Subject: six-axis arc-welding robot arm

Hello,

We supply welding packages (arm, control cabinet, torch and wire feeder) to builders of welding cells. They ask for a six-axis arm with a hollow wrist, because a torch hose that hangs outside the arm snags on the work. We need 400 arms a year and can pay about 9,000 euros each, without cabinet, torch and feeder.

The arm must carry 8 kg and reach 1,445 mm from the waist axis to the wrist centre. It should repeat within 0.1 mm. The last three axes must bear 15.6, 15.6 and 6.3 N m. From waist to flange we need 240, 240, 260, 440, 400 and 700 degrees a second. Travel is ±170° at the waist, 85° back to 160° forward at the shoulder, 150° up to 85° down at the elbow, then ±150°, ±135° and ±210°.

It stands on the floor, on four M16 anchors on a 300 mm square. The pedestals and hoists in use allow 190 kg. Our torch mount fits a ring 75 mm across with a 50 mm bore, six M4 screws on a 65 mm circle, and a 5 mm shoulder screw in one of them. A hose 40 mm across must pass through the forearm's roll axis and the flange. Our 5 kg feeder rides above the elbow on four M8 screws, 69 mm apart along the arm and 94 mm across.

The cells are full of spatter and grinding dust, so we need IP54. Our cabinet runs on 380 V three-phase, and its power and encoder cables plug in at the back of the base. Every axis must hold its place when power fails. If the control fails, mechanical stops must end a runaway at full speed and load on waist, shoulder and elbow.

Regards

# The design

**What 8 kg at 1,445 mm asks of each joint**

The shoulder axis stands 442 mm up and 160 mm forward of the waist. The lower arm is 620 mm long. The forearm axis lies 220 mm above the elbow axis, and the wrist centre 628 mm along it. Reach is 160 + 620 + √(628² + 220²) = 1,445 mm.

The wrist ratings fix where the load may sit: 15.6 / (8 × 9.81) = 0.20 m from axes 4 and 5, and 0.08 m from axis 6.

The worst case for the shoulder is the arm stretched out level. The payload alone gives 8 × 9.81 × 1.48 = 116 N m. With the links I estimate 448 N m, and the feeder, taken as 0.95 m out, adds 5 × 9.81 × 0.95 = 47 N m. That makes 495 N m. The elbow sees about 170 N m in the same pose, also an estimate.

**Layout: keeping the hose's way open**

| Choice | Taken | Alternative | Why it loses |
|---|---|---|---|
| Elbow drive | Motor on the elbow | Parallelogram from the shoulder | Its rods fold flat within 180°; the elbow travels 235° |
| Flange drive | Shaft beside the bore, driving a ring gear | Hollow reducer at the flange | A unit with a 52 mm bore is 130 mm across; the whole head's drum is 122 mm |
| Wrist support | Beam on one side | Fork | A second cheek closes the side from which the hose is laid in |
| Waist cables | Circular chain round the reducer | Hollow waist reducer | Motor 1 must leave the axis and needs another gear stage, against the price |
| Castings | Green sand | Pressure dies | Dies for the eight aluminium castings would be paid for by only 400 arms a year |

**Six drives against their loads**

Axes 1 to 3 have cycloidal reducers of 105 to 1, whose own main bearings carry the arm. Axes 4 and 5 have hollow strain wave reducers of 50 to 1 behind toothed belts. Axis 6 has a belt (18 to 72), a bevel pair (20 to 30) and a spur pair (15 to 104), 41.6 to 1 in all. Efficiency is taken as 0.7 to 0.8.

| Axis | Motor torque × ratio × efficiency | Needed, N m | Top speed, °/s | Needed, °/s |
|---|---|---|---|---|
| 1 | 6.4 × 105 × 0.8 = 540 N m | acceleration only | 286 | 240 |
| 2 | 540 N m | 495 | 286 | 240 |
| 3 | 2.39 × 105 × 0.8 = 200 N m | 170 | 286 | 260 |
| 4 | 1.27 × 66.7 × 0.75 = 63 N m | 15.6 | 540 | 440 |
| 5 | 0.48 × 75 × 0.7 = 25 N m | 15.6 | 480 | 400 |
| 6 | 0.48 × 41.6 × 0.75 = 15 N m | 6.3 | 865 | 700 |

Each motor has a spring-applied brake. At the shoulder it holds 8 × 105 = 840 N m, at the elbow 3.2 × 105 = 336 N m.

On axes 1 to 3 the pinion is overhung on the motor's shaft, so the motor's seat must lie true to the reducer's: within 0.03 mm on the turret and 0.04 mm on the elbow.

**A hose through axis 4 and the flange**

Reducer 4 has a 52 mm bore. A tube through it leaves 45 mm for the hose, and the flange and its gear leave 50 mm. Motor 4 sits beside the barrel and drives by belt. Motors 5 and 6 sit in a hump above the hose's way.

The drive of axis 6 crosses axis 5 on a thin shaft through the 21 mm bore of reducer 5. A side shaft then passes the hose bore and turns the 104-tooth gear on the flange. An eccentric sleeve sets the spur pair to 0.04 mm of play, and shims set the bevel pair to 0.02 mm. At the flange that is 0.04 / 52 + 0.02 / (12 × 6.93) = 0.0010 rad, or 3.5 arc minutes.

**Iron below the elbow, aluminium above**

Every kilogram beyond the shoulder loads axis 2, and beyond the elbow axis 3 as well. Elbow, forearm and wrist are therefore aluminium. Base, turret and lower arm are ductile iron, which is cheaper for its stiffness, and the 190 kg limit allows it. The lower arm is a hollow box with walls of 9 to 11 mm. At the drive's peak of 1,400 N m its section through the hatch, with a modulus near 70,000 mm³, sees about 20 MPa. Stiffness sets the wall, not strength.

| Pieces | Material | Process and what it asks |
|---|---|---|
| Base, turret, lower arm | Ductile iron | Sand cast; 1° draft, 2.5 mm stock; milled, drive seats of turret and arm bored |
| Elbow housing, forearm, wrist body and head, covers and boxes | Aluminium A356 | Sand cast, milled; cores form the rooms |
| Tool flange, hollow gear, side and cross shafts | 42CrMo4, tempered as sold | Turned and ground; teeth hobbed; only the small pinion is hardened |
| Pulleys, cable spool, crush sleeves | Aluminium 6061-T6 | Turned; belt grooves milled |
| Eccentric sleeve, torch tube, stop block, stop slide | Steel C45 | Turned or milled |
| Lids, doors, plates | Steel DC01, S235 | Laser cut; only the pointer is bent |
| Gaskets | NBR; card in the wrist | Die cut |

Motors, reducers, bearings, bevel gears, belts, seals, cable chain and plugs are bought.

**Stopping a runaway**

A waist runaway carries an estimated 650 J. A screw under the turret strikes a steel slide on the base, at 194 mm radius. A rod ties the slide to a cast ear, with an aluminium sleeve on each side of the ear, so one sleeve folds whichever way the arm comes. The drive's peak gives only 1,400 / 0.194 = 7.2 kN, so it can't fold a sleeve by itself. If it still pushes during the crash, though, it adds up to 7.2 × 35 = 250 J over the sleeve's 35 mm, and the stop must take 650 + 250 = 900 J. The sleeve is therefore 20 mm outside and 15.5 mm inside, 125 mm² of metal, and folds at about 30 kN, which takes 30 × 35 = 1,050 J. With a bore of 17 mm it would have 87 mm², fold at 21 kN and take 735 J, 165 J too little.

Rod and screw are of class 12.9, which yields at 1,080 MPa. At 30 kN the M10 rod sees 30,000 / 58 = 520 MPa. The screw is an M12, sunk 2 mm into its boss, and sees about 680 MPa from shear and the tipping of its head; an M10 would see 960 MPa before it is even tightened. The M12's tightening torque is still to be worked out, so that preload and blow together stay under 1,080 MPa. The ear bends at under 150 MPa. Before release a crush test with this slide, rod, ear and screw must show 1,000 J, which is the 900 J and 100 J for an error in the estimate. The 650 J is for 240 °/s. When the control fails, motor 1 can reach 286 °/s, which brings 650 × (286 / 240)² = 920 J, or 1,170 J with the drive still pushing. That is more than the sleeve's 1,050 J, so before release the sleeve must be enlarged, with rod, screw and ear to suit, and the crush test raised to 1,270 J. The model still shows the smaller sleeve.

Shoulder and elbow have polyurethane buffers 2° past each limit. They hold the drives' peak torque, but not a full runaway. Before release both axes must get larger buffers that end a full runaway with the drive still pushing, and before the lower arm meets the turret's cable tub; the turret's arch, the stop block and the elbow's stop sector must make room for them. The model doesn't have these changes to shoulder and elbow yet: it still shows the smaller buffers, with the parts around them unchanged.

**Cables that turn with the arm**

Four 10 mm trunks run from the base's sockets through a chain with a 75 mm bend radius. The leads of motors 3 to 6 then loop round the shoulder in one conduit and climb the lower arm. Those of motors 5 and 6 coil twice round a spool on axis 4, which takes up ±150°. Junctions with keyed plugs in turret, elbow and forearm let each of motors 3 to 6 be changed without drawing new cable. A battery board in the base keeps the encoders counting.

**Keeping dust out and grease in**

A V-ring seals the waist under the turret's skirt, and lip seals close the roll axis and the flange. Gaskets lie under the covers of cables, belts and wrist motors; the lower arm's lids have none. Sintered drains let damp out of the base.

**Assembly and service**

The turret with reducers 1 and 2 is lowered onto the base's pedestal and screwed on from below. Lower arm, elbow and forearm follow. The wrist is built and its gear meshes are set on the bench. Motors 5 and 6 slide on slotted plates, and motor 4 on a nut ring, to tension the belts. A worn cable chain is drawn out through the neck with the turret in place. A new roll seal needs the forearm off.

**Check against the brief**

| Target | Verdict |
|---|---|
| Reach 1,445 mm | Met |
| Payload 8 kg with 5 kg feeder | To be tested; estimated 495 of 540 N m at the shoulder, 170 of 200 at the elbow |
| Wrist loads, speeds | Met by the drives, as tabled |
| Travel | Met on all six axes: ±170°, 85° back to 160° forward, 150° up to 85° down, ±150°, ±135°, ±210° |
| Repeat within 0.1 mm | To be tested; the play at the flange alone is 0.1 mm at 100 mm from axis 6, so a torch tip farther out needs a closer mesh or approach from one side |
| 190 kg | Met, 170 kg |
| 40 mm hose | Met, 45 mm at the narrowest |
| Anchors, torch mount, feeder screws | Met: 18 mm holes on a 300 mm square; 75 mm ring, 50 mm bore, six M4 on 65 mm, one with a 5 mm seat; four M8 at 69 × 94 mm |
| IP54 | To be tested; axes 2, 3 and 5 have no seal outside their reducers and must get one if dust or water passes; motors 1 to 4 stand in the open and must be ordered to IP54 |
| 380 V, plugs at the back | Met: 400 V motors on drives fed from 380 V; two sockets in the base's back plate |
| Hold without power | Met by six brakes: 840 N m against 495 at the shoulder, 336 against 170 at the elbow, 100, 38 and 21 against 15.6, 15.6 and 6.3 at the wrist |
| Runaway stop, waist | At 240 °/s to be tested, estimated 1,050 J against 900 J with the drive still pushing; at the 286 °/s that motor 1 can reach, missed: 1,050 of 1,170 J, so the sleeve must be enlarged |
| Runaway stop, shoulder and elbow | Missed: about 270 of 400 J and 45 of 95 J |
| 9,000 euros | Not costed; quotes for bought units and castings at 400 a year must be added up before release; served by sand castings, laser-cut lids, a solid waist reducer and gear teeth that need no grinding |

Trade-offs I accept:
- A crush sleeve is renewed after a waist crash.
- Axes 4 to 6 have no hard stops.
- The controller must cancel the turn that axis 5 gives axis 6.

design.py (build123d, millimetres) builds the pieces and their assembly, and ends with product, the parts list, where each made piece names the folder of its shop programs. Its other words: bodies: what moves as one, the first standing still; joins: how the copies of a body hold; joints: a tree, each at 0 in the pose drawn; couples: gears, screws, belts and cables; cables: drawn only; order: each copy with the way it comes from, and how far; show: about six seconds of the product at work; stands: false if it is held, hung or bolted down; mounted: what a wall, door or bench holds; yearly: how many are made in a year; spec: the ratings, loads, sizes and flows of such a product; drives: what moves each axis; tools: tool points with their payload; tolerances: datums, sizes and fits that matter, by piece. Part 1 of 5:

FILE: design.py
"""Six-axis arc-welding robot with a hollow wrist: 8 kg payload, 1445 mm reach.

Base and turret are drawn in the product's frame. The lower arm is drawn about axis 2, with z toward axis 3.
Elbow and forearm are drawn about axis 4, which is their x axis, with axis 3 straight below the origin. The wrist is drawn about its centre.
"""
import math
from collections import namedtuple
from functools import cache

from build123d import *


# ---- Axes
SHOULDER_HEIGHT, SHOULDER_OFFSET = 442, 160
ARM_LENGTH, ELBOW_OFFSET, FOREARM_LENGTH, WRIST_LENGTH = 620, 220, 628, 100
ARM_LEAN, FOREARM_RISE = 27, 28
STOCK, DRAFT = 2.5, 1.5  # machining stock on the castings; degrees on the covers
LINK_DRAFT = 1  # degrees, on the walls that the links' patterns and core boxes are drawn along
PLAY, TIGHT, RUN = 0.03, 0.08, 0.05  # comes off a spigot's diameter; is added to a pressed one; running gap in a bought unit
LEAD_IN = 0.5  # chamfer at the mouth of a fitted seat
EDGE_BREAK, CHAMFER_TIP = 0.4, 1  # on the cut edges that a hand meets; how far the chamfer mill's point runs below the face
SHEET, TUB_SHEET, GASKET, PAPER, SHIM = 2, 3, 1, 0.5, 0.5

# ---- Base and connector box
FOOT, FOOT_TOP, FOOT_RELIEF, FOOT_PAD = 358, 20, 3, 101
ANCHOR_PITCH, ANCHOR_HOLE, ANCHOR_SPOT, FOOT_DOWEL = 300, 18, 34, (163, 126)
DRUM_R, DRUM_WALL, DRUM_TOP = 173.5, 11, 193
BASE_FLOOR = (30, 41)
V_RING_D, V_RING_WIDTH = 335, 8  # the seal between drum and skirt; an L section is fitted at 8 +/- 1.5
NECK_HALF, BOX_HALF, BOX_Z = 113, 150, (10, 152)
NECK_FLANGE_X = (185, 199)
BOX_X, BOX_WALL = (NECK_FLANGE_X[1] + GASKET, 291), 5
DOOR_X, DOOR_SIZE, DOOR_OPENING = 250, (76, 100), (54, 80)
STOP_1_R = 194
# The stop of axis 1 is a slide on the neck, tied to an ear by a rod with an aluminium sleeve on each side of the ear. Whichever way the turret's screw
# strikes the slide, one sleeve folds at 30 kN over 35 mm. That takes 1050 J; a runaway at full speed, reach and load brings 650, and the drive 250 more if it still pushes.
# The sleeve is then renewed. Rod and screw are of class 12.9
SLIDE_SIZE, SLIDE_LAND, STOP_ROD, CRUSH_SLEEVE = (24, 44, 33), 153, (189, 165), (20, 15.5, 50)
STOP_SINK = 2  # how deep the stop screw's head sits in its boss; it then passes over ear and sleeve
EAR_WIDTH, EAR_TOP = 20, 175
CHAIN_R, CHAIN_SECTION, CHAIN_BEND = 132, (50, 26), 75  # the circular cable chain of axis 1
CHAIN_ENDS, CHAIN_TURN, CHAIN_BRACKET = (45, 30), 140, 9  # degrees: its ends on base and turret, its bend, the length of an end bracket
SHELF_ANGLES, SHELF, CHAIN_PLAY = (-85, 33), 9, 1  # its upper run glides on a shelf in the drum, in a trough under the turret

# ---- Turret
SKIRT_R, SKIRT_Z, SKIRT_BORE, TURRET_WALL, TURRET_FLOOR = 185, (187, 233), 354, 9, 222
CHEEK_R, CHEEK_Y, CHEEK_RECESS_R = 93, (0, 80), 85
WALL_ROWS = [(236, 0), (246, 1), (257, 3.5), (470, 82)]  # height, and how far the turret's wall has leant forward
MOTOR_1_Z, MOTOR_2_Y = 259, 8
TUB_R, TUB_HALF, TUB_FRONT, TUB_TOP, TUB_CLEAR_R = 225, 150, 56, 310, 78  # the last is where it curves round motor 1
PAD_X, PAD_Y, PAD_HOLES_Z, PAD = 46, -192, (231, 282), ((23, 73), 11)  # the last is each pad's size and radius
LEAN_LIMITS, OVERRUN = (85, -160), 2  # of axis 2, backward from upright; degrees from a limit to its buffer
BUFFER_2, BUFFER_2_Y, BUFFER_2_SCREWS = (40, 50, 34), 118, [(0, -14), (0, 14)]
ARM_FLANKS = [("-X", (93.6, 105), 7), ("+X", (-58.3, 112), 17)]  # where the arm meets each buffer, and the slope of its edge there

# ---- Lower arm: rows of height, front edge, back edge, crown, far side
ARM_ROWS = [(30, -88, 87, 96, 135), (140, -50, 98, 97, 135), (250, -30, 110, 97, 135), (360, -26, 111, 95, 135), (470, -37, 100, 88, 130), (635, -62, 52, 84, 123)]
ARM_WALL, ARM_PARTING = 9, 120
ROOT_R, ROOT_Y, ROOT_BACK = 95, 95, 137
HEAD_R, HEAD_Y, HEAD_BACK = 72, 82, 125
WINDOW, WINDOW_SIZE = (35, 305), (46, 28)
HATCH, HATCH_SIZE = (50, 320), (72, 96)
STOP_3_R, BLOCK_SIZE, BLOCK_SLOT, BUFFER_3 = 84, (36, 24, 35), 8, (25, 20)
STOP_3_ANGLES = (60 + OVERRUN, 185 - OVERRUN)  # of the block, seen from the elbow, when a buffer touches

# ---- Elbow
BARREL_R, BARREL_BORE, BARREL_X = 75, 136, (-240, -107)
ROLL_SEAL = (125, 140, 10)  # lip seal of axis 4
CASE_X, CASE_COVER_X, CASE_R = -92, -35, 60
MOTOR_4_DISTANCE, MOTOR_4_DROP = 114.6, 12  # belt centres; degrees below level
LEG_Y, LEG_WALL, ELBOW_BOSS_R, ELBOW_BOSS_Y = (-42, 39), 7, 68, 73
CAP, CAP_D, CAP_HOLE, CAP_Y = (-87, -142), 72, 50, LEG_Y[0] - 2  # it lies on a raised ring
LUG_X, LUG_Y, LUG_TOP = (-172, -103), 47, 102
CABLE_BOX_Y = (82, 145)

# ---- Forearm
ROOT_X, FUNNEL_X, FUNNEL_R, TORCH_BORE = -241, -274, 63, 45
BEAM_Y, BEAM_WALL, TIP_R, COVER_Y, BEAM_PARTING = (78, 119), 5, 51, 140, 85
BEAM_RISE = (7, 11)  # degrees, of its top and its underside
HUMP_Y, HUMP_Z, HUMP_X = -24, (53, 109), (-407, -245)
SWING_R, SWING_Y = 73, 87  # the recess in which the wrist turns
MOTOR_5, MOTOR_6 = (-360, 81), (-292, 81)
DECK_Y, MOTOR_PLATE = (98, 110), 4  # seats of the two motor plates

# ---- Wrist
HEAD_X, HEAD_DRUM_R, HEAD_FLAT_Y, HEAD_BORE = (-94, -53), 61, 76, 108
BACK_PLATE_X, DISC_R, RIDGE_Y, RIDGE_END = -46, 50.5, 42, 46
FLANGE_D, FLANGE_BORE, FLANGE_PCD = 75, 50, 65
GEAR_MODULE, GEAR_TEETH, PINION_TEETH, GEAR_SHIFT = 1, 104, 15, 0.3
# An eccentric sleeve sets the spur pair of axis 6 to 0.04 of play, which run-out moves by 0.015 either way; shims set the lapped bevel pair to 0.02. That is 3.5 arc minutes at the flange.
BACKLASH, BEVEL_BACKLASH, ECCENTRICITY = 0.02, 0.01, 0.5  # what comes off each gear's teeth; the sleeve's throw
SIDE_SHAFT_Y = GEAR_MODULE * (GEAR_TEETH + PINION_TEETH) / 2

# ---- Bought units. Lengths along a joint are counted from its motor's face.
Servo = namedtuple("Servo", "side body cap spigot pcd screw flange shaft reach rotor stack")
SERVO_100 = Servo(102, 158, 47, 95, 115, 6, 12, 22, 45, 56, 90)
SERVO_80 = Servo(80, 146, 28, 70, 90, 6, 10, 19, 35, 42, 56)
SERVO_60 = Servo(60, 104, 22, 50, 70, 5, 8, 14, 30, 30, 46)
SERVO_40 = Servo(40, 92, 20, 30, 46, 4, 5, 8, 25, 20, 42)
Cycloid = namedtuple("Cycloid", "start seat end face spigot flange output case_pcd case_screws case_screw output_pcd output_screw sleeve seal output_ring")
CYCLOID_60 = Cycloid(30, 58, 85, 91, 140, 170, 124, 155, 16, 6, 96, 10, 35, 52, 72)  # axes 1 and 2
CYCLOID_25 = Cycloid(22, 56, 79, 86, 98, 124, 92, 111, 12, 5, 68, 8, 30, 42, 48)  # axis 3
CYCLOID_RATIO, WAVE_RATIO, OUTPUT_SCREWS, OUTPUT_WEB, PILOT, NOSE_STEP, CORD = 105, 50, 8, 20, 4, 4, 2
Wave = namedtuple("Wave", "ring ring_pcd ring_screws ring_screw body body_pcd body_screws body_screw spigot hub journal bore hub_pcd hub_screws mouth")
WAVE_32 = Wave(130, 115, 12, 4, 104, 96, 12, 4, 85, 70, 65, 52, 58.5, 4, 78)  # axis 4: the large-bore type that hollow welding arms take
WAVE_20 = Wave(90, 82, 12, 3, 72, 62, 12, 3, 44, 33, 30, 21, 25.5, 3, 20)  # axis 5
WAVE_32_X = (-160, -142, BARREL_X[1], -92)  # output face, back of its ring, seat, end of the hub
WAVE_20_Y, WAVE_SPIGOT = (83, 94, 101, 111), 3
Bearing = namedtuple("Bearing", "bore inner outside width")
BEARINGS = {6900: Bearing(10, 13.8, 22, 6), 6901: Bearing(12, 15.8, 24, 6), 6801: Bearing(12, 14.9, 21, 5),
            6806: Bearing(30, 33.5, 42, 7), 6812: Bearing(60, 66, 78, 10), 6813: Bearing(65, 71, 85, 10)}
SNAP_RING_D, SNAP_RING_AT, END_FLOAT = 43.7, (1.15, 2), 0.1  # ISO 464 ring of the 6806 NR, and its two faces from the bearing's; the bearing's play along its seat
Pulley = namedtuple("Pulley", "teeth pitch width")
PULLEYS = {4: (Pulley(36, 5, 14), Pulley(48, 5, 14)), 5: (Pulley(32, 3, 10), Pulley(48, 3, 10)), 6: (Pulley(18, 3, 10), Pulley(72, 3, 10))}
Groove = namedtuple("Groove", "depth bottom flank tip")  # ISO 13050, H profile: the radii at bottom and tip, and the flank's flare in degrees
BELT_WIDTH, GROOVES = {3: 9, 5: 12}, {3: Groove(1.28, 1, 9, 0.25), 5: Groove(2.16, 1.56, 6, 0.48)}  # by HTD pitch
BEVEL_MODULE, BEVEL_TEETH = 0.8, (20, 30)
Junction = namedtuple("Junction", "leads pitch plug screws")  # two rows of plugs: each lead comes in on one and goes out on the other
JUNCTIONS = [Junction(10, 11, (10, 14), [(-62, 0), (62, 0)]), Junction(8, 11, (10, 14), [(-9, -23), (23, 24)]), Junction(4, 17, (14, 10), [(-40, 0), (40, 0)])]  # tub, elbow, forearm

# ---- The links' frames
FLOOR, SHOULDER = Location(), Pos(-SHOULDER_OFFSET, 0, SHOULDER_HEIGHT)
ARM = SHOULDER * Rot(0, ARM_LEAN, 0)
ELBOW = ARM * Pos(0, 0, ARM_LENGTH) * Rot(0, FOREARM_RISE - ARM_LEAN, 0) * Pos(0, 0, ELBOW_OFFSET)
WRIST = ELBOW * Pos(-FOREARM_LENGTH, 0, 0)
AXIS_2, AXIS_3, AXIS_5 = (-SHOULDER_OFFSET, SHOULDER_HEIGHT), (0, -ELBOW_OFFSET), (-FOREARM_LENGTH, 0)


# ======== Sketches and features ========
WAYS = {"+X": (1, 0, 0), "-X": (-1, 0, 0), "+Y": (0, 1, 0), "-Y": (0, -1, 0), "+Z": (0, 0, 1), "-Z": (0, 0, -1)}
CUT, SLOPE = Mode.SUBTRACT, math.tan(math.radians(LINK_DRAFT))


def facing(way, at=(0, 0, 0)):
    """The plane through a point that looks the given way."""
    return Plane(at, x_dir=(0, 1, 0) if "X" in way else (1, 0, 0), z_dir=WAYS[way])


def point(axis, level, at=(0, 0)):
    """A sketch's point at a level along an axis. Sketches across X are (y, z), across Y (x, z), across Z (x, y)."""
    return {"X": (level, *at), "Y": (at[0], level, at[1]), "Z": (*at, level)}[axis[-1]]


def on(frame, way, level=0, at=(0, 0)):
    """A place on a link whose z looks the given way."""
    return frame * Location(facing(way, point(way, level, at)))


def all_on(frame, way, level, spots):
    return [on(frame, way, level, at) for at in spots]


def polar(r, angle, centre=(0, 0)):
    return (centre[0] + r * math.cos(math.radians(angle)), centre[1] + r * math.sin(math.radians(angle)))


def circle_of(count, pcd, centre=(0, 0), first=None):
    """Points on a bolt circle, by default half a pitch off the first axis."""
    return [polar(pcd / 2, (180 / count if first is None else first) + k * 360 / count, centre) for k in range(count)]


def corners_of(a, b, centre=(0, 0)):
    return [(centre[0] + i * a, centre[1] + k * b) for i, k in ((1, 1), (-1, 1), (-1, -1), (1, -1))]


def disc(r, at=(0, 0)):
    return Face(Wire.make_circle(r, Plane((*at, 0))))


def outline(*corners):
    """A face from its corners (u, v) or (u, v, radius). A negative radius is a chamfer."""
    spots, arcs = [Vector(c[0], c[1]) for c in corners], []
    for k, corner in enumerate(corners):
        here, r = spots[k], corner[2] if len(corner) > 2 else 0
        back, ahead = (spots[k - 1] - here).normalized(), (spots[(k + 1) % len(spots)] - here).normalized()
        half = math.acos(max(-1, back.dot(ahead))) / 2
        reach = r / math.tan(half) if r > 0 else -r
        arcs.append((here + back * reach, here + (back + ahead).normalized() * (r / math.sin(half) - r) if r > 0 else None, here + ahead * reach))
    edges = []
    for (start, middle, end), following in zip(arcs, arcs[1:] + arcs[:1]):
        if middle is not None:
            edges.append(Edge.make_three_point_arc(start, middle, end))
        elif (end - start).length > 1e-6:
            edges.append(Edge.make_line(start, end))
        if (following[0] - end).length > 1e-6:
            edges.append(Edge.make_line(end, following[0]))
    return Face(Wire(edges))


def oblong(u, v, r=0):
    """A rectangle from u[0] to u[1] and v[0] to v[1] with round corners."""
    return outline((u[0], v[0], r), (u[1], v[0], r), (u[1], v[1], r), (u[0], v[1], r))


def plate(size, r=0, at=(0, 0)):
    return oblong((at[0] - size[0] / 2, at[0] + size[0] / 2), (at[1] - size[1] / 2, at[1] + size[1] / 2), r)


def hull(a, ra, b, rb):
    """Two circles and the tangents between them."""
    along = math.degrees(math.atan2(b[1] - a[1], b[0] - a[0]))
    spread = math.degrees(math.acos((ra - rb) / math.dist(a, b)))
    first = [polar(ra, along + t, a) for t in (spread, 180, -spread)]
    second = [polar(rb, along + t, b) for t in (-spread, 0, spread)]
    return Face(Wire([Edge.make_three_point_arc(*first), Edge.make_line(first[2], second[0]), Edge.make_three_point_arc(*second), Edge.make_line(second[2], first[0])]))


def holes_at(d, places):
    return [disc(d / 2, at) for at in places]


def joined(plan, *more, less=()):
    """Plans laid together, with others cut out."""
    with BuildSketch() as whole:
        add([plan, *more])
        add(list(less), mode=CUT)
    return whole.face()


def across(axis, level):
    return {"X": Plane.YZ.offset(level), "Y": Plane.XZ.offset(-level), "Z": Plane.XY.offset(level)}[axis]


def round_ends(body, axis, edge):
    for end, r in zip((0, -1), edge):
        if r:
            fillet(body.faces().filter_by(getattr(Axis, axis)).sort_by(getattr(Axis, axis))[end].edges(), r)


def slab(axis, sketch, low, high, edge=(0, 0), to=None):
    """A sketch extruded along an axis from low to high, or lofted to a second one, with its low and its high edge rounded."""
    with BuildPart() as body:
        if to is None:
            extrude(across(axis, low) * sketch, high - low, dir=WAYS["+" + axis])
        else:
            loft([across(axis, low) * sketch, across(axis, high) * to], ruled=True)
        round_ends(body, axis, edge)
    return body.part


def narrowing(axis, sketch, start, end):
    with BuildPart() as body:
        add(slab(axis, sketch, *sorted((start, end))))
        draft(body.faces().filter_by(getattr(Axis, axis), reverse=True), facing(("+" if end > start else "-") + axis, point(axis, start)), LINK_DRAFT)
    return body.part


def tapered(axis, sketch, low, high, parting, edge=(0, 0)):
    """A slab along a pattern's pull. It has the sketch's size at the level nearest to the parting, and is drafted away from there."""
    widest = min(max(parting, low), high)
    with BuildPart() as body:
        add([narrowing(axis, sketch, widest, end) for end in (low, high) if end != widest])
        round_ends(body, axis, edge)
    return body.part


def drafted(axis, plan, inset, low, high, edge):
    """A cover's skin or hollow: plan(inset) narrows from low to high."""
    return slab(axis, plan(inset), low, high, (0, edge), plan(inset + (high - low) * math.tan(math.radians(DRAFT))))


def rod(axis, d, low, high, at=(0, 0), edge=(0, 0)):
    return slab(axis, disc(d / 2, at), low, high, edge)


def ring(outer, inner, low, high):
    return turned([(inner / 2, low), (outer / 2, low), (outer / 2, high), (inner / 2, high)])


def turned(profile, way="+Z", at=(0, 0, 0)):
    """A profile of (radius, height) corners revolved about the way through a point."""
    plane = facing(way, at)
    with BuildPart() as body:
        revolve(Plane(at, x_dir=plane.x_dir, z_dir=-plane.y_dir) * outline(*profile), Axis(at, plane.z_dir))
    return body.part


def round_axis_1(section, first, last):
    """A section (radius, height) swept between two angles."""
    with BuildPart() as sector:
        revolve(Rot(0, 0, first) * (Plane.XZ * section), Axis.Z, last - first)
    return sector.part


def blend(body, feature, r, where=lambda middle: True, mode=Mode.ADD):
    """Adds a feature to the body that is being built, or cuts it out, and rounds the seam."""
    old = body.part
    add(feature, mode=mode)
    fillet([e for e in new_edges(old, feature, combined=body.part) if where(e @ 0.5)], r)


def sharp_edges(part):
    sides = {}
    for face in part.faces():
        for edge in face.edges():
            sides.setdefault(edge, []).append(face)
    return [edge for edge, faces in sides.items() if len(faces) == 2 and faces[0].normal_at(edge @ 0.5).dot(faces[1].normal_at(edge @ 0.5)) < 0.98]


def soften(body, r, where):
    """Rounds the sharp edges of the body that is being built whose middles lie as given."""
    fillet([e for e in sharp_edges(body.part) if where(e @ 0.5)], r)


# Machined features. "way" is the side that the tool comes from; levels are coordinates along that axis.
Face_ = namedtuple("Face_", "name way level size r at depth", defaults=[(0, 0), STOCK + 1])  # a flat, within a rectangle with round corners
Seat = namedtuple("Seat", "name way mouth floor d at fit island", defaults=[[(0, 0)], False, 0])  # round and flat-bottomed; fit: H7, with a lead-in
Holes = namedtuple("Holes", "name way mouth depth d at kind frame sunk", defaults=["drill", FLOOR, False])  # kind: drill, tap, ream or counterbore; frame: of slanted holes; sunk: with a broken mouth
Rim = namedtuple("Rim", "name way level plans skip hole tool tip", defaults=[None, False, 10, CHAMFER_TIP])  # the broken edge of a face, round plans or inside holes; skip: where higher metal stands by; tool: across the chamfer mill
PITCH = {3: 0.5, 4: 0.7, 5: 0.8, 6: 1, 8: 1.25, 10: 1.5, 12: 1.75}
TAP_DRILL = {3: 2.5, 4: 3.3, 5: 4.2, 6: 5, 8: 6.8, 10: 8.5, 12: 10.2}
CLEARANCE = {3: 3.4, 4: 4.5, 5: 5.5, 6: 6.6, 8: 9, 10: 11, 12: 13.5}
HEAD_D = {3: 5.5, 4: 7, 5: 8.5, 6: 10, 8: 13, 10: 16, 12: 18}
MARK_PAD, LINE = (14, 16), (1, 0.3)  # under a zero mark; width and depth of a milled zero line


def point_angle(holes):
    return 180 if holes.kind == "counterbore" else 140


def drilled(holes):
    """The drill's diameter, and how deep its full diameter goes."""
    if holes.kind == "tap":
        return TAP_DRILL[holes.d], holes.depth + 2 * PITCH[holes.d]
    return (holes.d - 0.2, holes.depth + 1) if holes.kind == "ream" else (holes.d, holes.depth)


def rim_runs(rim):
    """A rim as runs of lines and arcs. The metal lies on their right, as the tool sees it."""
    runs, plane = [], across(rim.way[1], rim.level)
    for plan in rim.plans:
        for wire in Wire.combine((plan.outer_wire() - rim.skip).edges()) if rim.skip else [plan.outer_wire()]:
            run = (plane * wire).order_edges()
            on_the_right = run[0] @ 0.5 + (run[0] % 0.5).cross(Vector(WAYS[rim.way])) * EDGE_BREAK
            runs.append(run if (plane * plan).is_inside(on_the_right) != rim.hole else [edge.reversed() for edge in run[::-1]])
    return runs


def chamfer_along(edge, way, depth):
    """What a chamfer mill of 90 degrees sweeps beside a line or an arc."""
    start, up = edge @ 0, Vector(WAYS[way])
    left = up.cross(edge % 0)
    tip = start + left * (depth - EDGE_BREAK) - up * depth
    section = Face(Wire.make_polygon([tip, *[tip + (up + left * side) * (depth + EDGE_BREAK) for side in (-1, 1)]]))
    if edge.geom_type == GeomType.LINE:
        return Solid.extrude(section, edge @ 1 - start)
    return Solid.revolve(section, round(math.degrees(edge.length / edge.radius), 8), Axis(edge.arc_center, (start - edge.arc_center).cross(edge % 0)))


def cutters(feature):
    """The solids that a machined feature takes away."""
    axis, sign = feature.way[1], int(feature.way[0] + "1")
    if isinstance(feature, Rim):
        return [chamfer_along(edge, feature.way, feature.tip) for run in rim_runs(feature) for edge in run]
    if isinstance(feature, Face_):
        return [slab(axis, plate(feature.size, feature.r, feature.at), *sorted((feature.level, feature.level + sign * feature.depth)))]
    r = feature.d / 2
    if isinstance(feature, Seat):
        depth, inner = abs(feature.mouth - feature.floor), feature.island / 2
        rim = [(r, -LEAD_IN), (r + LEAD_IN, 0)] if feature.fit else [(r, 0)]
        profile = [(inner, -depth), (r, -depth), *rim, (inner, 0)]
    else:
        d, depth = drilled(feature)
        step = [(d / 2, -feature.depth), (r, -feature.depth)] if feature.kind in ("tap", "ream") else []
        rim = [(r, -EDGE_BREAK), (r + EDGE_BREAK, 0)] if feature.sunk else [(r, 0)]
        profile = [(0, -depth - d / 2 / math.tan(math.radians(point_angle(feature) / 2))), (d / 2, -depth), *step, *rim, (0, 0)]
    return [getattr(feature, "frame", FLOOR) * turned(profile, feature.way, point(axis, feature.mouth, at)) for at in feature.at]


def machined(blank, features):
    """Flats first, then seats, holes and the broken edges."""
    with BuildPart() as piece:
        add(blank)
        for kind in (Face_, Seat, Holes, Rim):
            if cuts := [cutter for feature in features if isinstance(feature, kind) for cutter in cutters(feature)]:
                add(cuts, mode=CUT, clean=False)
    return piece.part


def spot_face(name, way, level, d, at=((0, 0),), island=0, depth=STOCK + 1):
    return Seat(name, way, level + int(way[0] + "1") * depth, level, d, list(at), False, island)


def zero_line(way, level, length, at):
    return Face_("zero line", way, level - int(way[0] + "1") * LINE[1], (LINE[0], length), LINE[0] / 2 - 0.001, at, LINE[1])


# ======== Base ========
PEDESTAL_SEAT = MOTOR_1_Z - CYCLOID_60.face
BOX_MIDDLE = (0, sum(BOX_Z) / 2)
BOX_SCREWS, BOX_BOSS_D = corners_of(138, 56, BOX_MIDDLE), 19
PLATE_SCREWS = [*corners_of(75, 63, BOX_MIDDLE), (-142, BOX_MIDDLE[1]), (142, BOX_MIDDLE[1])]
DOOR_SCREWS = corners_of(32, 44, (DOOR_X, 0))
BASE_DRAINS = circle_of(4, 256, first=0)
BASE_EARTH, BOX_EARTH, BOX_DRAIN = (0, 36), (-50, BOX_Z[0] + 22), (sum(BOX_X) / 2, 30)
CHAIN_SCREWS = [[polar(CHAIN_R + side, end - CHAIN_BRACKET + 2) for side in (-12, 12)] for end in CHAIN_ENDS]
BASE_PARTING, MARKS_1_Z = BOX_Z[0], (176, 197)  # the heights of the zero marks on drum and skirt
V_RING_TOP = DRUM_TOP + V_RING_WIDTH
CHAIN_Z = (BASE_FLOOR[1] + CHAIN_SECTION[1] / 2, BASE_FLOOR[1] + CHAIN_SECTION[1] / 2 + 2 * CHAIN_BEND)  # its lower and its upper run
SHELF_TOP, TROUGH = CHAIN_Z[1] - CHAIN_SECTION[1] / 2 - 0.5, [CHAIN_R + side * (CHAIN_SECTION[0] / 2 + CHAIN_PLAY) for side in (-1, 1)]
EAR_Y, SLIDE_LAND_Y = [SLIDE_SIZE[1] / 2 + CRUSH_SLEEVE[2] + y for y in (0, EAR_WIDTH)], (-SLIDE_SIZE[1] / 2 - 36, SLIDE_SIZE[1] / 2 + 20)
# Spent grease leaves reducer 1 at its lowest place: a sump in the pedestal, and a passage drilled through a rib to a plug in the drum
OUTLET_1_AT, OUTLET_1_Z, SUMP = Rot(0, 0, -45), PEDESTAL_SEAT - 9.5, (CYCLOID_60.output_ring - 6, 16)


def drum_r(z):
    """The drum has its nominal radius halfway up."""
    return DRUM_R - (z - (FOOT_TOP + DRUM_TOP) / 2) * SLOPE


NECK_DRAFT = (BOX_Z[1] - BOX_Z[0]) * SLOPE  # what the neck's walls lose between parting and top
FLANGE_HALF, FLANGE_BACK = BOX_HALF + NECK_DRAFT / 2, NECK_FLANGE_X[1] + STOCK + NECK_DRAFT


def neck_plan():
    """At the parting, with a margin round the flange."""
    half = NECK_HALF + NECK_DRAFT / 2
    with BuildSketch() as neck:
        add([disc(drum_r(BASE_PARTING)), oblong((100, NECK_FLANGE_X[0]), (-half, half)), oblong((NECK_FLANGE_X[0] - NECK_DRAFT, FLANGE_BACK + 4), (-FLANGE_HALF - 0.5, FLANGE_HALF + 0.5), 3)])
        fillet([corner for corner in neck.vertices() if abs(abs(corner.Y) - half) < 0.01], 10)
    return neck.face()


def foot_plan():
    half = FOOT / 2
    side = [(-half, -half, 14), (half, -half, 14), (half, -FLANGE_HALF, 1), (FLANGE_BACK, -FLANGE_HALF, 4)]
    return outline(*side, *[(x, -y, r) for x, y, r in side[::-1]])


@cache
def base_skin():
    """The outside of the base, drafted up and down from the underside of the neck."""
    half, top = FOOT / 2, V_RING_TOP + 1
    with BuildPart() as base:
        add(tapered("Z", neck_plan(), BASE_PARTING, BOX_Z[1], BASE_PARTING))
        blend(base, slab("Z", plate((FOOT + 100, FOOT + 100)), BASE_PARTING, FOOT_TOP), 8, lambda p: p.Z > FOOT_TOP - 1)
        add(tapered("Z", disc(drum_r(BOX_Z[1])), BOX_Z[1], top, BASE_PARTING, (0, 1)))
        # land and ear of the stop of axis 1, and the rib that carries the zero mark
        add(tapered("Z", oblong((160, FLANGE_BACK + 2), SLIDE_LAND_Y, 4), BOX_Z[1], SLIDE_LAND + STOCK, BASE_PARTING))
        add(tapered("Z", oblong((130, FLANGE_BACK + 2), (EAR_Y[0] - STOCK, EAR_Y[1] + STOCK)), BOX_Z[1], EAR_TOP, BASE_PARTING, (0, 2)))
        add(tapered("Z", oblong((-12, 12), (DRUM_R - 9, half + 3)), FOOT_TOP, MARKS_1_Z[0] + 8, BASE_PARTING))
        add(tapered("Z", foot_plan(), BASE_PARTING, top + 1, BASE_PARTING), mode=Mode.INTERSECT)
        add(tapered("Z", plate((FOOT, FOOT), 14), FOOT_RELIEF, BASE_PARTING, BASE_PARTING))
        inner, outer = half - FOOT_PAD, half - 0.3
        for turn in (0, 90, 180, 270):
            add(tapered("Z", outline((inner, inner), (outer, inner), (outer, outer, 14), (inner, outer)), -STOCK, FOOT_RELIEF, BASE_PARTING).rotate(Axis.Z, turn))
    return base.part


@cache
def base_casting():
    bore_r, top, ceiling = lambda z: drum_r(z) - DRUM_WALL, PEDESTAL_SEAT + PILOT + STOCK, PEDESTAL_SEAT - OUTPUT_WEB - STOCK
    sump, sump_floor, rim = SUMP[0] / 2, PEDESTAL_SEAT - SUMP[1], V_RING_TOP + 2
    with BuildPart() as base:
        add(base_skin())
        # the ring-shaped room for the cable chain, round the reducer's pedestal
        add(turned([(0, sump_floor), (sump - 0.5, sump_floor, 2), (sump, top), (72.5, top, 3), (73.2, 140, 20), (97, BASE_FLOOR[1], 8), (bore_r(BASE_FLOOR[1]), BASE_FLOOR[1], 5), (bore_r(rim), rim), (0, rim)]), mode=CUT)
        add(turned([(0, -5), (DRUM_R - DRUM_WALL + 0.6, -5), (DRUM_R - DRUM_WALL, BASE_FLOOR[0], 8), (90, BASE_FLOOR[0], 8), (63.2, 138, 10), (63, ceiling, 2), (0, ceiling)]), mode=CUT)
        add([tapered("Z", oblong((92, DRUM_R - 8), (-4.5, 4.5)), 6, BASE_FLOOR[0] + 2, BASE_FLOOR[1]).rotate(Axis.Z, 15 + 30 * k) for k in range(12)])
        # the window of the neck, through which the harness enters and the chain is changed
        add(tapered("X", oblong((-NECK_HALF + 10, NECK_HALF - 10), (BASE_FLOOR[1] + 9, BOX_Z[1] - 10), 12), 110, FLANGE_BACK + 1, FLANGE_BACK + 1), mode=CUT)
        add(tapered("X", oblong((-NECK_HALF + 10.5, NECK_HALF - 10.5), (BOX_Z[0] + 10, BASE_FLOOR[1] + 22), 8), DRUM_R + 2, FLANGE_BACK + 1, FLANGE_BACK + 1), mode=CUT)
        # the shelf for the chain's upper run, where its bend never comes, and the rib of the grease outlet
        add(round_axis_1(outline((TROUGH[0], SHELF_TOP - SHELF, 2), (DRUM_R - 8, SHELF_TOP - SHELF - 4), (DRUM_R - 8, SHELF_TOP + STOCK), (TROUGH[0], SHELF_TOP + STOCK, 2)), *SHELF_ANGLES))
        add(OUTLET_1_AT * slab("X", plate((22, 22), 8, (0, OUTLET_1_Z)), 66, DRUM_R - 8))
    return base.part


def output_seat(unit, way, seat, at, back):
    """Where a cycloidal reducer's output is bolted to a link: pilot, O-ring round the grease outlet, screw holes, and a slot in which a dowel clocks it. way: the side of the reducer."""
    sign = int(way[0] + "1")
    return [Seat("reducer pilot", way, seat + sign * PILOT, seat, unit.output, [at], True),
            Seat("groove of the O-ring", way, seat, seat - sign * 0.75 * CORD, unit.output_ring + 3 * CORD, [at], island=unit.output_ring),
            Holes("output screws", way, seat, OUTPUT_WEB + STOCK + 1, CLEARANCE[unit.output_screw], circle_of(OUTPUT_SCREWS, unit.output_pcd, at)),
            Face_("slot for the dowel", way, seat - sign * 11, (8, 6 + PLAY), 3, polar(unit.output_pcd / 2, 0, at), 11),
            spot_face("screw seats", back, seat - sign * OUTPUT_WEB, unit.output_pcd + HEAD_D[unit.output_screw] + 5, [at])]


def foot_pads():
    """The four pads that the base stands on, as they are milled."""
    inner, outer = FOOT / 2 - FOOT_PAD, FOOT / 2 - 0.3
    pad = joined(outline((inner, inner), (outer, inner), (outer, outer, 14), (inner, outer)), less=[disc(DRUM_R - DRUM_WALL + 0.5)])
    return [Rot(0, 0, turn) * pad for turn in (0, 90, 180, 270)]


def box_land():
    """The back of the neck as it is milled, with the ear and the land of the stop."""
    low, high, top_half = *BOX_Z, FLANGE_HALF - NECK_DRAFT
    ear, land = [(y, z) for y, side in zip(EAR_Y[::-1], (1, -1)) for z in (high, EAR_TOP)[::side]], [(y, z) for y, side in zip(SLIDE_LAND_Y[::-1], (1, -1)) for z in (high, SLIDE_LAND)[::side]]
    return outline((-FLANGE_HALF, low), (FLANGE_HALF, low), (top_half, high), *ear, *land, (-top_half, high))


ANCHORS, FOOT_DOWELS = corners_of(ANCHOR_PITCH / 2, ANCHOR_PITCH / 2), corners_of(*FOOT_DOWEL) + corners_of(*FOOT_DOWEL[::-1])
BASE_JIG = [Holes("drains", "-Z", BASE_FLOOR[0], 14, 8, BASE_DRAINS, "tap"),
            Holes("chain screws", "+Z", BASE_FLOOR[1], 7.5, 5, CHAIN_SCREWS[0], "tap"),
            Holes("rod of the stop", "+Y", EAR_Y[1] + STOCK + 1, EAR_WIDTH + 2 * STOCK + 2, CLEARANCE[10], [STOP_ROD]),
            Holes("grease outlet", "+X", DRUM_R - 0.8, DRUM_R - SUMP[0] / 2, TAP_DRILL[12], [(0, OUTLET_1_Z)], frame=OUTLET_1_AT),
            Holes("thread of the outlet", "+X", DRUM_R - 0.8, 17, 12, [(0, OUTLET_1_Z)], "tap", OUTLET_1_AT),
            Holes("earth screw", "+X", DRUM_R + 2, 8.5, 5, [BASE_EARTH], "tap")]
BASE_CUTS = [*[Face_("foot pad", "-Z", 0, (170, 170), 32, at, 2 * STOCK + 0.5) for at in corners_of(130, 130)],
             spot_face("top of the drum", "+Z", V_RING_TOP - 1.5, 2 * DRUM_R + 12, island=2 * DRUM_R - 34),
             Seat("seat of the V-ring", "+Z", V_RING_TOP - 1.5, DRUM_TOP, V_RING_D + 28, island=V_RING_D),
             spot_face("shelf", "+Z", SHELF_TOP, 2 * TROUGH[1] + 2, island=2 * TROUGH[0] - 6),
             Face_("land of the stop slide", "+Z", SLIDE_LAND, (44, 130), 10, (STOP_ROD[0] + 8, -8)),
             *[Face_("side of the ear", "+Z", SLIDE_LAND, (52, 20), 8, (STOP_ROD[0] + 4, y + side * 10), EAR_TOP - SLIDE_LAND + 1) for y, side in zip(EAR_Y, (-1, 1))],
             Face_("land of the connector box", "+X", NECK_FLANGE_X[1], (380, 240), 32, (0, BOX_MIDDLE[1] + 10), FLANGE_BACK - NECK_FLANGE_X[1] + 1),
             Holes("box screws", "+X", NECK_FLANGE_X[1], 9.5, 6, BOX_SCREWS, "tap"),
             spot_face("pedestal", "+Z", PEDESTAL_SEAT + PILOT, 152),
             *output_seat(CYCLOID_60, "+Z", PEDESTAL_SEAT, (0, 0), "-Z"),
             Holes("anchor holes", "-Z", 0, FOOT_TOP + 2, ANCHOR_HOLE, ANCHORS),
             Holes("dowel holes", "-Z", 0, FOOT_TOP + 2, 8, FOOT_DOWELS, "ream"),
             Seat("anchor spot faces", "+Z", FOOT_TOP + 1, FOOT_TOP - 2, ANCHOR_SPOT, ANCHORS[1:3]),
             Seat("anchor spot faces at the neck", "+Z", FOOT_TOP + 1, FOOT_TOP - 2, ANCHOR_SPOT, ANCHORS[::3]),
             Rim("edges of the foot pads", "-Z", 0, foot_pads()),
             Rim("mouths of the anchor holes", "-Z", 0, holes_at(ANCHOR_HOLE, ANCHORS), hole=True),
             Rim("mouths of the spot faces", "+Z", FOOT_TOP, holes_at(ANCHOR_SPOT, ANCHORS), hole=True),
             Rim("mouths of the anchor holes", "+Z", FOOT_TOP - 2, holes_at(ANCHOR_HOLE, ANCHORS), hole=True),
             Rim("mouths of the dowel holes", "+Z", FOOT_TOP, holes_at(8, [(x, y) for x, y in FOOT_DOWELS if x < FOOT_DOWEL[0]]), hole=True),
             Rim("edge of the box's land", "+X", NECK_FLANGE_X[1], [box_land()])]


def make_base():
    return machined(base_casting(), BASE_JIG + BASE_CUTS)


def box_boss(y, z):
    """The boss of a screw fills its corner of the box, and runs into both walls with a fillet"""
    r, side, up = BOX_BOSS_D / 2, math.copysign(1, y), math.copysign(1, z - BOX_MIDDLE[1])
    flank_y, flank_z = y - side * r, z - up * r
    wall_y, wall_z = side * (BOX_HALF - BOX_WALL), BOX_MIDDLE[1] + up * (BOX_Z[1] - BOX_MIDDLE[1] - BOX_WALL)
    return outline((flank_y, flank_z, r), (wall_y, flank_z, 3), (wall_y, flank_z - up * r), (wall_y + side, wall_z + up), (flank_y - side * r, wall_z), (flank_y, wall_z, 3))


@cache
def connector_box_casting():
    with BuildPart() as box:
        add(slab("X", oblong((-BOX_HALF, BOX_HALF), BOX_Z, 4), BOX_X[0] - STOCK, BOX_X[1] + STOCK))
        add(slab("X", oblong((BOX_WALL - BOX_HALF, BOX_HALF - BOX_WALL), (BOX_Z[0] + BOX_WALL, BOX_Z[1] - BOX_WALL), 4), BOX_X[0] - 5, BOX_X[1] + 5), mode=CUT)
        add([slab("X", box_boss(*at), BOX_X[0] - STOCK, BOX_X[1] + STOCK) for at in BOX_SCREWS])
        add([rod("X", 12, BOX_X[0] - STOCK, BOX_X[1] + STOCK, at) for at in PLATE_SCREWS])
        add(slab("X", hull(BOX_EARTH, 6, (BOX_EARTH[0], BOX_Z[0] + 7), 6.5), BOX_X[0] - STOCK, DOOR_X))  # boss of the earth screw
        # land and opening of the battery door
        add(slab("Z", plate(DOOR_SIZE, 8, (DOOR_X, 0)), BOX_Z[1] - 10, BOX_Z[1] + 1 + STOCK))
        add(slab("Z", plate(DOOR_OPENING, 6, (DOOR_X, 0)), BOX_Z[1] - 12, BOX_Z[1] + 6), mode=CUT)
    return box.part


DOOR_Z, DRAIN_Z, BOX_SCREW_X = BOX_Z[1] + 1, BOX_Z[0] + 0.5, BOX_X[1] - 10
BOX_JIG = [Holes("earth screw", "+X", DOOR_X, 9, 5, [BOX_EARTH], "tap")]
BOX_CUTS = [Face_("front land", "-X", BOX_X[0], (380, 220), 32, BOX_MIDDLE),
            Face_("back land", "+X", BOX_X[1], (380, 220), 32, BOX_MIDDLE),
            Holes("box screws", "+X", BOX_X[1], 50, CLEARANCE[6], BOX_SCREWS),
            Holes("box screws", "-X", BOX_X[0], 50, CLEARANCE[6], BOX_SCREWS),
            Seat("counterbores", "+X", BOX_X[1], BOX_SCREW_X, 11, BOX_SCREWS),
            Holes("plate screws", "+X", BOX_X[1], 12, 4, PLATE_SCREWS, "tap"),
            Face_("door land", "+Z", DOOR_Z, (150, 170), 32, (DOOR_X, 0)),
            Holes("door screws", "+Z", DOOR_Z, 13, 4, DOOR_SCREWS, "tap"),
            spot_face("seat of the drain", "-Z", DRAIN_Z, 18, [BOX_DRAIN], depth=1.5),
            Holes("drain of box and neck", "-Z", DRAIN_Z, BOX_WALL + 3, 8, [BOX_DRAIN], "tap")]


def make_connector_box():
    return machined(connector_box_casting(), BOX_JIG + BOX_CUTS)


# ======== Turret ========
BUFFERS_2_AT = [on(SHOULDER * Rot(0, lean + math.copysign(OVERRUN, lean), 0) * Pos(x, BUFFER_2_Y, z) * Rot(0, slope, 0), way) * Pos(0, 0, -BUFFER_2[2]) * Rot(0, LINK_DRAFT, 0)
                for lean, (way, (x, z), slope) in zip(LEAN_LIMITS, ARM_FLANKS)]
GREASE_1, GREASE_2 = [(0, 61), (61, 0)], [polar(61, angle, AXIS_2) for angle in (90, 270)]
TUB_SCREWS = [(68, -138), (68, 138), *[polar(TUB_R - 12, angle) for angle in (-36, 0, 36)], polar(88, -26)]
HARNESS_WAY = [(*polar(r, angle), 8) for r, angle in ((104, -3), (162, -1), (162, 19), (104, 19))]  # through the floor
CONDUIT_OUTLET, CONDUIT_HOLE, FITTING_SIDE = (100, 270), 36, 48
FITTING_SCREWS, TUB_FITTING_AT = corners_of(19, 19), on(FLOOR, "+Y", TUB_HALF + 4, CONDUIT_OUTLET)
TUB_FLOOR, TUB_EARTH = SKIRT_Z[1] + 0.5, (150, -80)
POINTER_SCREWS, POINTER_PAD = [(AXIS_2[0], 45), (AXIS_2[0], 55)], plate((22, 32), 4, (AXIS_2[0], 53))
RECESS_Y, BOSS_1_Z, PAD_HOLES = 19, 253, [(x, z) for x in (-PAD_X, PAD_X) for z in PAD_HOLES_Z]
POINTER_Z = SHOULDER_HEIGHT + CHEEK_R + 3


def leaning_drum(r, low):
    """The turret's wall: circles that move forward as they rise."""
    with BuildPart() as drum:
        loft([Pos(-forward, 0, z) * disc(r) for z, forward in [(low, 0), *WALL_ROWS]], ruled=True)
    return drum.part


def below(height, per_x, per_y):
    """All that lies under a slanted plane."""
    return Solid.extrude(Plane((0, 0, height), z_dir=(-per_x, -per_y, 1)) * plate((1200, 1200)), (0, 0, -900))


def tub_plan(inset=0):
    r, half, front = TUB_R - inset, TUB_HALF - inset, TUB_FRONT + inset
    with BuildSketch() as plan:
        add(disc(r))
        add(oblong((front, r + 10), (-half, half)), mode=Mode.INTERSECT)
        add(disc(TUB_CLEAR_R + inset), mode=CUT)
        fillet(plan.vertices(), 8 if inset < 5 else 5)
    return plan.face()


def turret_wall():
    """The sloping wall that wraps the front and the near side and runs up into the cheek."""
    with BuildPart() as kept:
        add(slab("Z", oblong((-300, TUB_FRONT), (-200, CHEEK_Y[1] - 1)), SKIRT_Z[1] - 10, 500))
        add(below(314.5, -0.308, 0.15), mode=Mode.INTERSECT)
        add(tapered("Y", oblong((-100, TUB_FRONT + 4), (SKIRT_Z[1] - 10, 295)), -200, -100, 0))
        add(slab("Z", oblong((-300, -150), (CHEEK_Y[0] + 1, CHEEK_Y[1] - 1)), SKIRT_Z[1] - 10, SHOULDER_HEIGHT - 12))
    with BuildPart() as wall:
        add(leaning_drum(SKIRT_R - 0.3, SKIRT_Z[1] - 4))
        add(kept.part, mode=Mode.INTERSECT)
        add(leaning_drum(SKIRT_R - TURRET_WALL, SKIRT_Z[1] - 17), mode=CUT)
    return wall.part


def bracket_pads():
    """The pads for the user's brackets, blended on a cylinder that leans with the wall, just under its skin."""
    middle = sum(PAD_HOLES_Z) / 2
    under_skin = lambda depth: Pos(-6, 0, middle) * Rot(0, -12.5, 0) * rod("Z", 2 * (SKIRT_R - depth), -90, 90)
    with BuildPart() as pads:
        add(under_skin(2.3))
        for x in (-PAD_X, PAD_X):
            blend(pads, slab("Y", plate(*PAD, (x, middle)), PAD_Y - STOCK, -160, (3.5, 0), plate((26, 76), 12.5, (x, middle))), 6)
        add(tapered("Y", oblong((-70, TUB_FRONT + 3), (212, 293.9)), -200, -150, 0), mode=Mode.INTERSECT)
        add(under_skin(5.5), mode=CUT)
    return pads.part


STOP_BOSS = hull((-STOP_1_R, 0), 11, (-178, 0), 13)


def motor_2_pad(inset=0):
    return plate((104.5 - 2 * inset, 104.5 - 2 * inset), 17 - inset, AXIS_2)


def stop_boss():
    with BuildPart() as boss:
        add(rod("Z", 2 * SKIRT_R - 1.2, 170, 260))
        blend(boss, slab("Z", STOP_BOSS, 170, 241, (0, 9)), 3, lambda p: p.Z > 171)
        add(tapered("Y", oblong((-220, -178), (SKIRT_Z[0] - STOCK - 0.4, 240.9)), -17, 17, 0), mode=Mode.INTERSECT)
    return boss.part


def turret_web():
    """The web that leaves the back of the cheek, goes round motor 1 and falls to the cable tub."""
    with BuildPart() as web:
        add(slab("Z", outline((-67, CHEEK_Y[1] - 2), (-76, CHEEK_Y[1] - 2), (-76, -75, 48), (TUB_FRONT + 4, -75), (TUB_FRONT + 4, -66), (-67, -66, 39)), SKIRT_Z[1] - 2, 470))
        add(below(438, -0.87, 0.93), mode=Mode.INTERSECT)
    return web.part


def boss_1_infill():
    """Joins the housing of reducer 1 to the web and to the tub's wall, so that no fin of sand stands between them"""
    wall = TUB_FRONT + 3
    return joined(outline((-70, -25), (-70, -70, 42), (wall, -70), (wall, 57), (0, 57)), disc(TUB_CLEAR_R + 3) & oblong((TUB_FRONT, TUB_R), (-TUB_HALF, TUB_HALF)))


def stop_arch():
    """Stands under the shoulder, in the sector that the arm never enters, and carries both buffers of axis 2"""
    foot, y = SKIRT_Z[1] - 5, (CHEEK_Y[1] - 3, BUFFER_2_Y + BUFFER_2[0] / 2 - 2)
    back, front = (sorted((p.X, p.Z) for p in [(place * Pos(y[0] - BUFFER_2_Y, side * (BUFFER_2[1] / 2 + 2), 0)).position for side in (-1, 1)]) for place in BUFFERS_2_AT)
    with BuildPart() as arch:
        add(tapered("Y", outline((-112, foot), *front, *back, (back[1][0], foot)), *y, 0))
        add(tapered("Y", outline((-96, foot - 2), (-108, 276, 8), (-88, 303, 8), (-47, 300, 8), (-47, foot - 2)), *y, y[1]), mode=CUT)
    return arch.part

@cache
def turret_casting():
    x2, z2 = AXIS_2
    with BuildPart() as turret:
        # skirt; its deck falls away to each side, where the pattern forms it
        add(rod("Z", 2 * SKIRT_R, SKIRT_Z[0] - STOCK, SKIRT_Z[1] + 2, edge=(3.5, 0)))
        add(below(SKIRT_Z[1] + 1.3, 0, -SLOPE), mode=Mode.INTERSECT)
        add(below(SKIRT_Z[1] + 1.3, 0, SLOPE), mode=Mode.INTERSECT)
        add(turret_wall())
        add(turret_web())
        # cheek, with the wall that it stands on
        add(slab("Y", outline((-160, SKIRT_Z[1] - 2), (-70, SKIRT_Z[1] - 2), (-70, z2 - 20), (-225, z2 - 20), (-178, 290)), CHEEK_Y[1] - 11, CHEEK_Y[1] - 2))
        add(tapered("Y", disc(CHEEK_R + 0.7, AXIS_2), *CHEEK_Y, 0, (3, 2)))
        add(slab("Y", outline((-120, 520), (-66, 489, 10), (-66, 430), (-120, 430)), 6, 18))
        add(stop_arch())
        add(slab("Z", POINTER_PAD, z2 + 80, POINTER_Z + STOCK))
        add(tapered("Y", disc(CHEEK_RECESS_R + 0.3, AXIS_2), -10, RECESS_Y, -10, (0, 3)), mode=CUT)
        add(tapered("Y", motor_2_pad(), MOTOR_2_Y - STOCK, RECESS_Y + 1, RECESS_Y + 1))
        add(slab("Y", hull((x2 + 22, z2 - 65), 11, (x2 + 30, z2 - 40), 20), RECESS_Y - 7, RECESS_Y + 1, (3, 0)))
        # cable tub at the back
        with BuildPart() as tub:
            add(slab("Z", tub_plan(), 224, TUB_TOP + STOCK))
            add(turned([(0, 224), (TUB_R - 14, 224, 10), (TUB_R + 1, 296), (TUB_R + 1, 320), (0, 320)]), mode=Mode.INTERSECT)
            add(tapered("Y", oblong((TUB_FRONT - 1.2, 240), (224.2, 330)), -160, 160, 0), mode=Mode.INTERSECT)
        add(tub.part)
        add(rod("Z", 26, TUB_TOP - 40, TUB_TOP - 2, (TUB_FRONT + 5, -104), (10, 1.5)))
        add(tapered("Y", plate((FITTING_SIDE + 4, FITTING_SIDE + 4), 7, CONDUIT_OUTLET), TUB_HALF - 1, TUB_HALF + 4, 0))
        with BuildPart() as room:
            add(tapered("Z", tub_plan(7), TUB_FLOOR, TUB_TOP + 5, TUB_TOP + 5))
            add(turned([(0, 224), (TUB_R - 22, 224), (TUB_R - 6, 300), (TUB_R - 6, 320), (0, 320)]), mode=Mode.INTERSECT)
        add(room.part, mode=CUT)
        add([rod("Z", 15, TUB_TOP - 20, TUB_TOP + STOCK, at, (5, 0)) for at in TUB_SCREWS])
        add(slab("Z", oblong((TUB_FRONT - 2, 70), (-80, -60)), TUB_TOP + STOCK, 340), mode=CUT)
        add([bracket_pads(), stop_boss()])
        add(tapered("Y", plate(MARK_PAD[::-1], 2, (0, MARKS_1_Z[1])), SKIRT_R - 3, SKIRT_R + 0.5, 0))
        # underside, with the trough of the cable chain, and the housing of reducer 1
        bore, ledge = SKIRT_BORE / 2 - STOCK, V_RING_TOP - STOCK
        inner, outer, roof = TROUGH[0] + STOCK, TROUGH[1] - STOCK, TURRET_FLOOR - STOCK
        add(turned([(0, 180), (bore + 0.3, 180), (bore, ledge, 2), (outer + 0.4, ledge, 2), (outer, roof, 3), (inner, roof, 3), (inner - 0.4, ledge, 2), (0, ledge)]), mode=CUT)
        add(tapered("Z", disc(76.5), 226, BOSS_1_Z, 226, (0, 4)))
        add(slab("Z", boss_1_infill(), SKIRT_Z[1] - 2, BOSS_1_Z))
        add(slab("Z", plate((104, 104), 17), 250, MOTOR_1_Z + STOCK))
        add(cycloid_core(CYCLOID_60, "-Z", (0, 0, MOTOR_1_Z)), mode=CUT)
        add(cycloid_core(CYCLOID_60, "+Y", (x2, MOTOR_2_Y, z2)), mode=CUT)
        # ways for the cables, and the hole between the pads
        add(slab("Z", outline(*HARNESS_WAY), 190, 240), mode=CUT)
        add(rod("Y", CONDUIT_HOLE, TUB_HALF - 12, TUB_HALF + 6, CONDUIT_OUTLET), mode=CUT)
        add(tapered("Y", disc(10.2, (-22, 249)), -190, -160, -190), mode=CUT)
    return turret.part


def cycloid_core(unit, way, at):
    """The room for a cycloidal reducer as cast; at: the middle of the motor's face."""
    bore, recess = (unit.spigot - NOSE_STEP) / 2 - STOCK, unit.flange / 2 + 1 - STOCK
    hole = unit.seal / 2 - 2 - STOCK
    return turned([(0, -5), (hole, -5), (hole, unit.start - 3), (bore, unit.start - 3, 2), (bore, unit.seat + STOCK), (recess, unit.seat + STOCK), (recess, unit.end), (0, unit.end)], way, at)


def cycloid_housing(unit, servo, way, back, face, rim, at):
    """Seats for a cycloidal reducer on one side of a wall, and for its motor and shaft seal on the other. The setting bore is cut with the first, and the second are cut true to it."""
    along = lambda s: face + int(way[0] + "1") * s
    return [Seat("reducer recess", way, rim, along(unit.seat), unit.flange + 2, [at]),
            Seat("reducer seat", way, along(unit.seat), along(unit.seat - 15), unit.spigot, [at], True),
            Seat("room for the reducer's nose", way, along(unit.seat - 15), along(unit.start - 1), unit.spigot - NOSE_STEP, [at]),
            Seat("setting bore", way, along(unit.start - 1), along(14), unit.seal - 4, [at], True),
            Holes("reducer screws", way, along(unit.seat), 14.5, unit.case_screw, circle_of(unit.case_screws, unit.case_pcd, at), "tap"),
            Seat("motor seat", back, face, along(4), servo.spigot, [at], True),
            Seat("seal seat", back, along(4), along(15), unit.seal, [at], True),
            Holes("motor screws", back, face, 15, servo.screw, circle_of(4, servo.pcd, at), "tap")]


TURRET_JIG = [Holes("grease holes of axis 1", "+Z", BOSS_1_Z, 24, 6, GREASE_1, "tap"),
              Holes("earth screw", "+Z", TUB_FLOOR, 13.5, 5, [TUB_EARTH], "tap"),
              Holes("grease holes of axis 2", "-Y", RECESS_Y, 19, 6, GREASE_2, "tap"),
              Holes("chain screws", "+Z", TUB_FLOOR, 13, CLEARANCE[5], CHAIN_SCREWS[1]),
              Holes("fitting screws", "+Z", 0, 7.5, 4, FITTING_SCREWS, "tap", TUB_FITTING_AT),
              *[Holes("buffer screws", "+Z", 0, 27, 8, BUFFER_2_SCREWS, "tap", place) for place in BUFFERS_2_AT]]
TURRET_CUTS = [spot_face("rim of the skirt", "-Z", SKIRT_Z[0], 2 * SKIRT_R + 12, island=2 * SKIRT_R - 34),
               Seat("bore of the skirt and track of the V-ring", "-Z", SKIRT_Z[0] - 1, V_RING_TOP, SKIRT_BORE, island=SKIRT_BORE - 46),
               spot_face("face for reducer 1", "-Z", V_RING_TOP, 2 * TROUGH[0] + 10),
               Seat("trough of the cable chain", "-Z", V_RING_TOP, TURRET_FLOOR, 2 * TROUGH[1], island=2 * TROUGH[0]),
               spot_face("stop boss", "-Z", SKIRT_Z[0], 44, [(-STOP_1_R + 4, 0)]),
               Seat("seat of the stop screw", "-Z", SKIRT_Z[0], SKIRT_Z[0] + STOP_SINK, HEAD_D[12] + 1, [(-STOP_1_R, 0)]),
               Holes("stop screw", "-Z", SKIRT_Z[0] + STOP_SINK, 24, 12, [(-STOP_1_R, 0)], "tap"),
               Face_("face for motor 1", "+Z", MOTOR_1_Z, (110, 110), 20),
               *cycloid_housing(CYCLOID_60, SERVO_100, "-Z", "+Z", MOTOR_1_Z, V_RING_TOP - STOCK, (0, 0))[1:],
               Face_("land of the tub", "+Z", TUB_TOP - GASKET, (186, 320), 10, (TUB_FRONT + 92, 0), STOCK + GASKET + 1),
               Holes("lid screws", "+Z", TUB_TOP - GASKET, 10, 4, TUB_SCREWS, "tap"),
               Face_("pointer seat", "+Z", POINTER_Z, (46, 56), 10, (AXIS_2[0], 53)),
               Holes("pointer screws", "+Z", POINTER_Z, 10, 4, POINTER_SCREWS, "tap"),
               Face_("face for motor 2", "-Y", MOTOR_2_Y, (110, 110), 20, AXIS_2),
               *cycloid_housing(CYCLOID_60, SERVO_100, "+Y", "-Y", MOTOR_2_Y, CHEEK_Y[1] + STOCK, AXIS_2),
               Face_("pads", "-Y", PAD_Y, (170, 130), 25, (0, sum(PAD_HOLES_Z) / 2)),
               Holes("pad holes", "-Y", PAD_Y, 14, 8, PAD_HOLES, "tap"),
               Rim("edge of the skirt", "-Z", SKIRT_Z[0], [joined(disc(SKIRT_R - 0.1), STOP_BOSS)]),
               Rim("edge of the tub's land", "+Z", TUB_TOP - GASKET, [tub_plan()], plate((200, 2 * TUB_HALF - 8))),
               Rim("edge of the pointer's seat", "+Z", POINTER_Z, [POINTER_PAD]),
               Rim("edges of the pads", "-Y", PAD_Y, [plate(*PAD, (x, sum(PAD_HOLES_Z) / 2)) for x in (-PAD_X, PAD_X)]),
               Rim("mouths of the pad holes", "-Y", PAD_Y, holes_at(8, PAD_HOLES), hole=True),
               Rim("edge of the face for motor 2", "-Y", MOTOR_2_Y, [motor_2_pad(0.2)])]


def make_turret():
    return machined(turret_casting(), TURRET_JIG + TURRET_CUTS)


# ======== Lower arm ========
ARM_TOP = (0, ARM_LENGTH)
ROOT_SEAT, HEAD_SEAT = MOTOR_2_Y + CYCLOID_60.face, CYCLOID_25.face
ARM_OUTLETS = [(ROOT_SEAT, (0, 0)), (HEAD_SEAT, ARM_TOP)]  # spent grease leaves reducers 2 and 3 through plugs under the lids
BLOCK_Z, BLOCK_SLOT_SIZE = ARM_LENGTH - STOP_3_R, (BLOCK_SIZE[0] + PLAY, BLOCK_SIZE[1] + 12)
BLOCK_SCREWS, BLOCK_Y = [(-9, BLOCK_Z), (9, BLOCK_Z)], (78, 128)  # the pad, and the far side under the screws' heads
ZERO_PLATE_SIZE, ZERO_PLATE_SCREWS, ZERO_PLATE_2 = (30, 14), [(-10, -2), (10, -2)], (112, (0, 90))  # level and place of the plate under the pointer
ZERO_PLATE_TILT = 3  # degrees; tap, gauge and driver then pass the pad of the stop block in a straight line
ZERO_PLATE_2_AT = on(FLOOR, "+Z", *ZERO_PLATE_2) * Rot(ZERO_PLATE_TILT, 0, 0)
MARK_3_ARM, MARK_3_ELBOW = (HEAD_R + 0.5, (91, ARM_LENGTH)), (ELBOW_BOSS_R + 0.5, (65, AXIS_3[1]))
ARM_EARTH = (84, 220)
CLAMPS, CLAMP_PITCH = [(30, 205), (30, 235)], 56  # conduit clamps, low on the arm so that the loop round axis 3 is long
CLAMP_SCREWS = [(x + k * CLAMP_PITCH / 2, z) for x, z in CLAMPS for k in (-1, 1)]
ROOT_LID, HEAD_LID = (156, 140), (124, 108)  # diameter and screw circle
HATCH_PAD = (HATCH_SIZE[0] + 14, HATCH_SIZE[1] + 34)
HATCH_SCREWS = corners_of(HATCH_SIZE[0] / 2 - 8, HATCH_SIZE[1] / 2 + 9, HATCH)
EARTH_BOSS, BLOCK_BOSS = disc(9, ARM_EARTH), oblong((-20, 20), (BLOCK_Z - 10, 556), 8)
CLAMP_BOSS = plate((CLAMP_PITCH + 16, CLAMPS[1][1] - CLAMPS[0][1] + 20), 9, (CLAMPS[0][0], (CLAMPS[0][1] + CLAMPS[1][1]) / 2))
HATCH_BOSS = plate((HATCH_PAD[0] + 0.5, HATCH_PAD[1] + 0.5), 12, HATCH)


def boss_top(plan, level):
    """What the draft leaves of a boss at its top."""
    return Face(plan.outer_wire().offset_2d((ARM_PARTING - level) * SLOPE))


def arm_section(z, front, back, crown, far, wall=0):
    """Flat on the far side, crowned toward the turret, and widest at the parting."""
    front, back, crown, far = front + wall * 1.2, back - wall * 1.2, crown + wall, far - wall
    side = far - 3.6 if wall else ARM_PARTING
    deep, middle = side - (side - crown) * 32 / 31, (front + back) / 2
    edge = Edge.make_bezier((front, side, z), *[(x, deep, z) for x in (front, front, middle, back, back)], (back, side, z))
    rest = [(back, side, z), (back - 0.5, far, z), (front + 0.5, far, z), (front, side, z)]
    return Face(Wire([edge, *[Edge.make_line(a, b) for a, b in zip(rest, rest[1:])]]))


@cache
def arm_hollow():
    with BuildPart() as hollow:
        loft([arm_section(*row, ARM_WALL) for row in ARM_ROWS[1:5]])
    return hollow.part
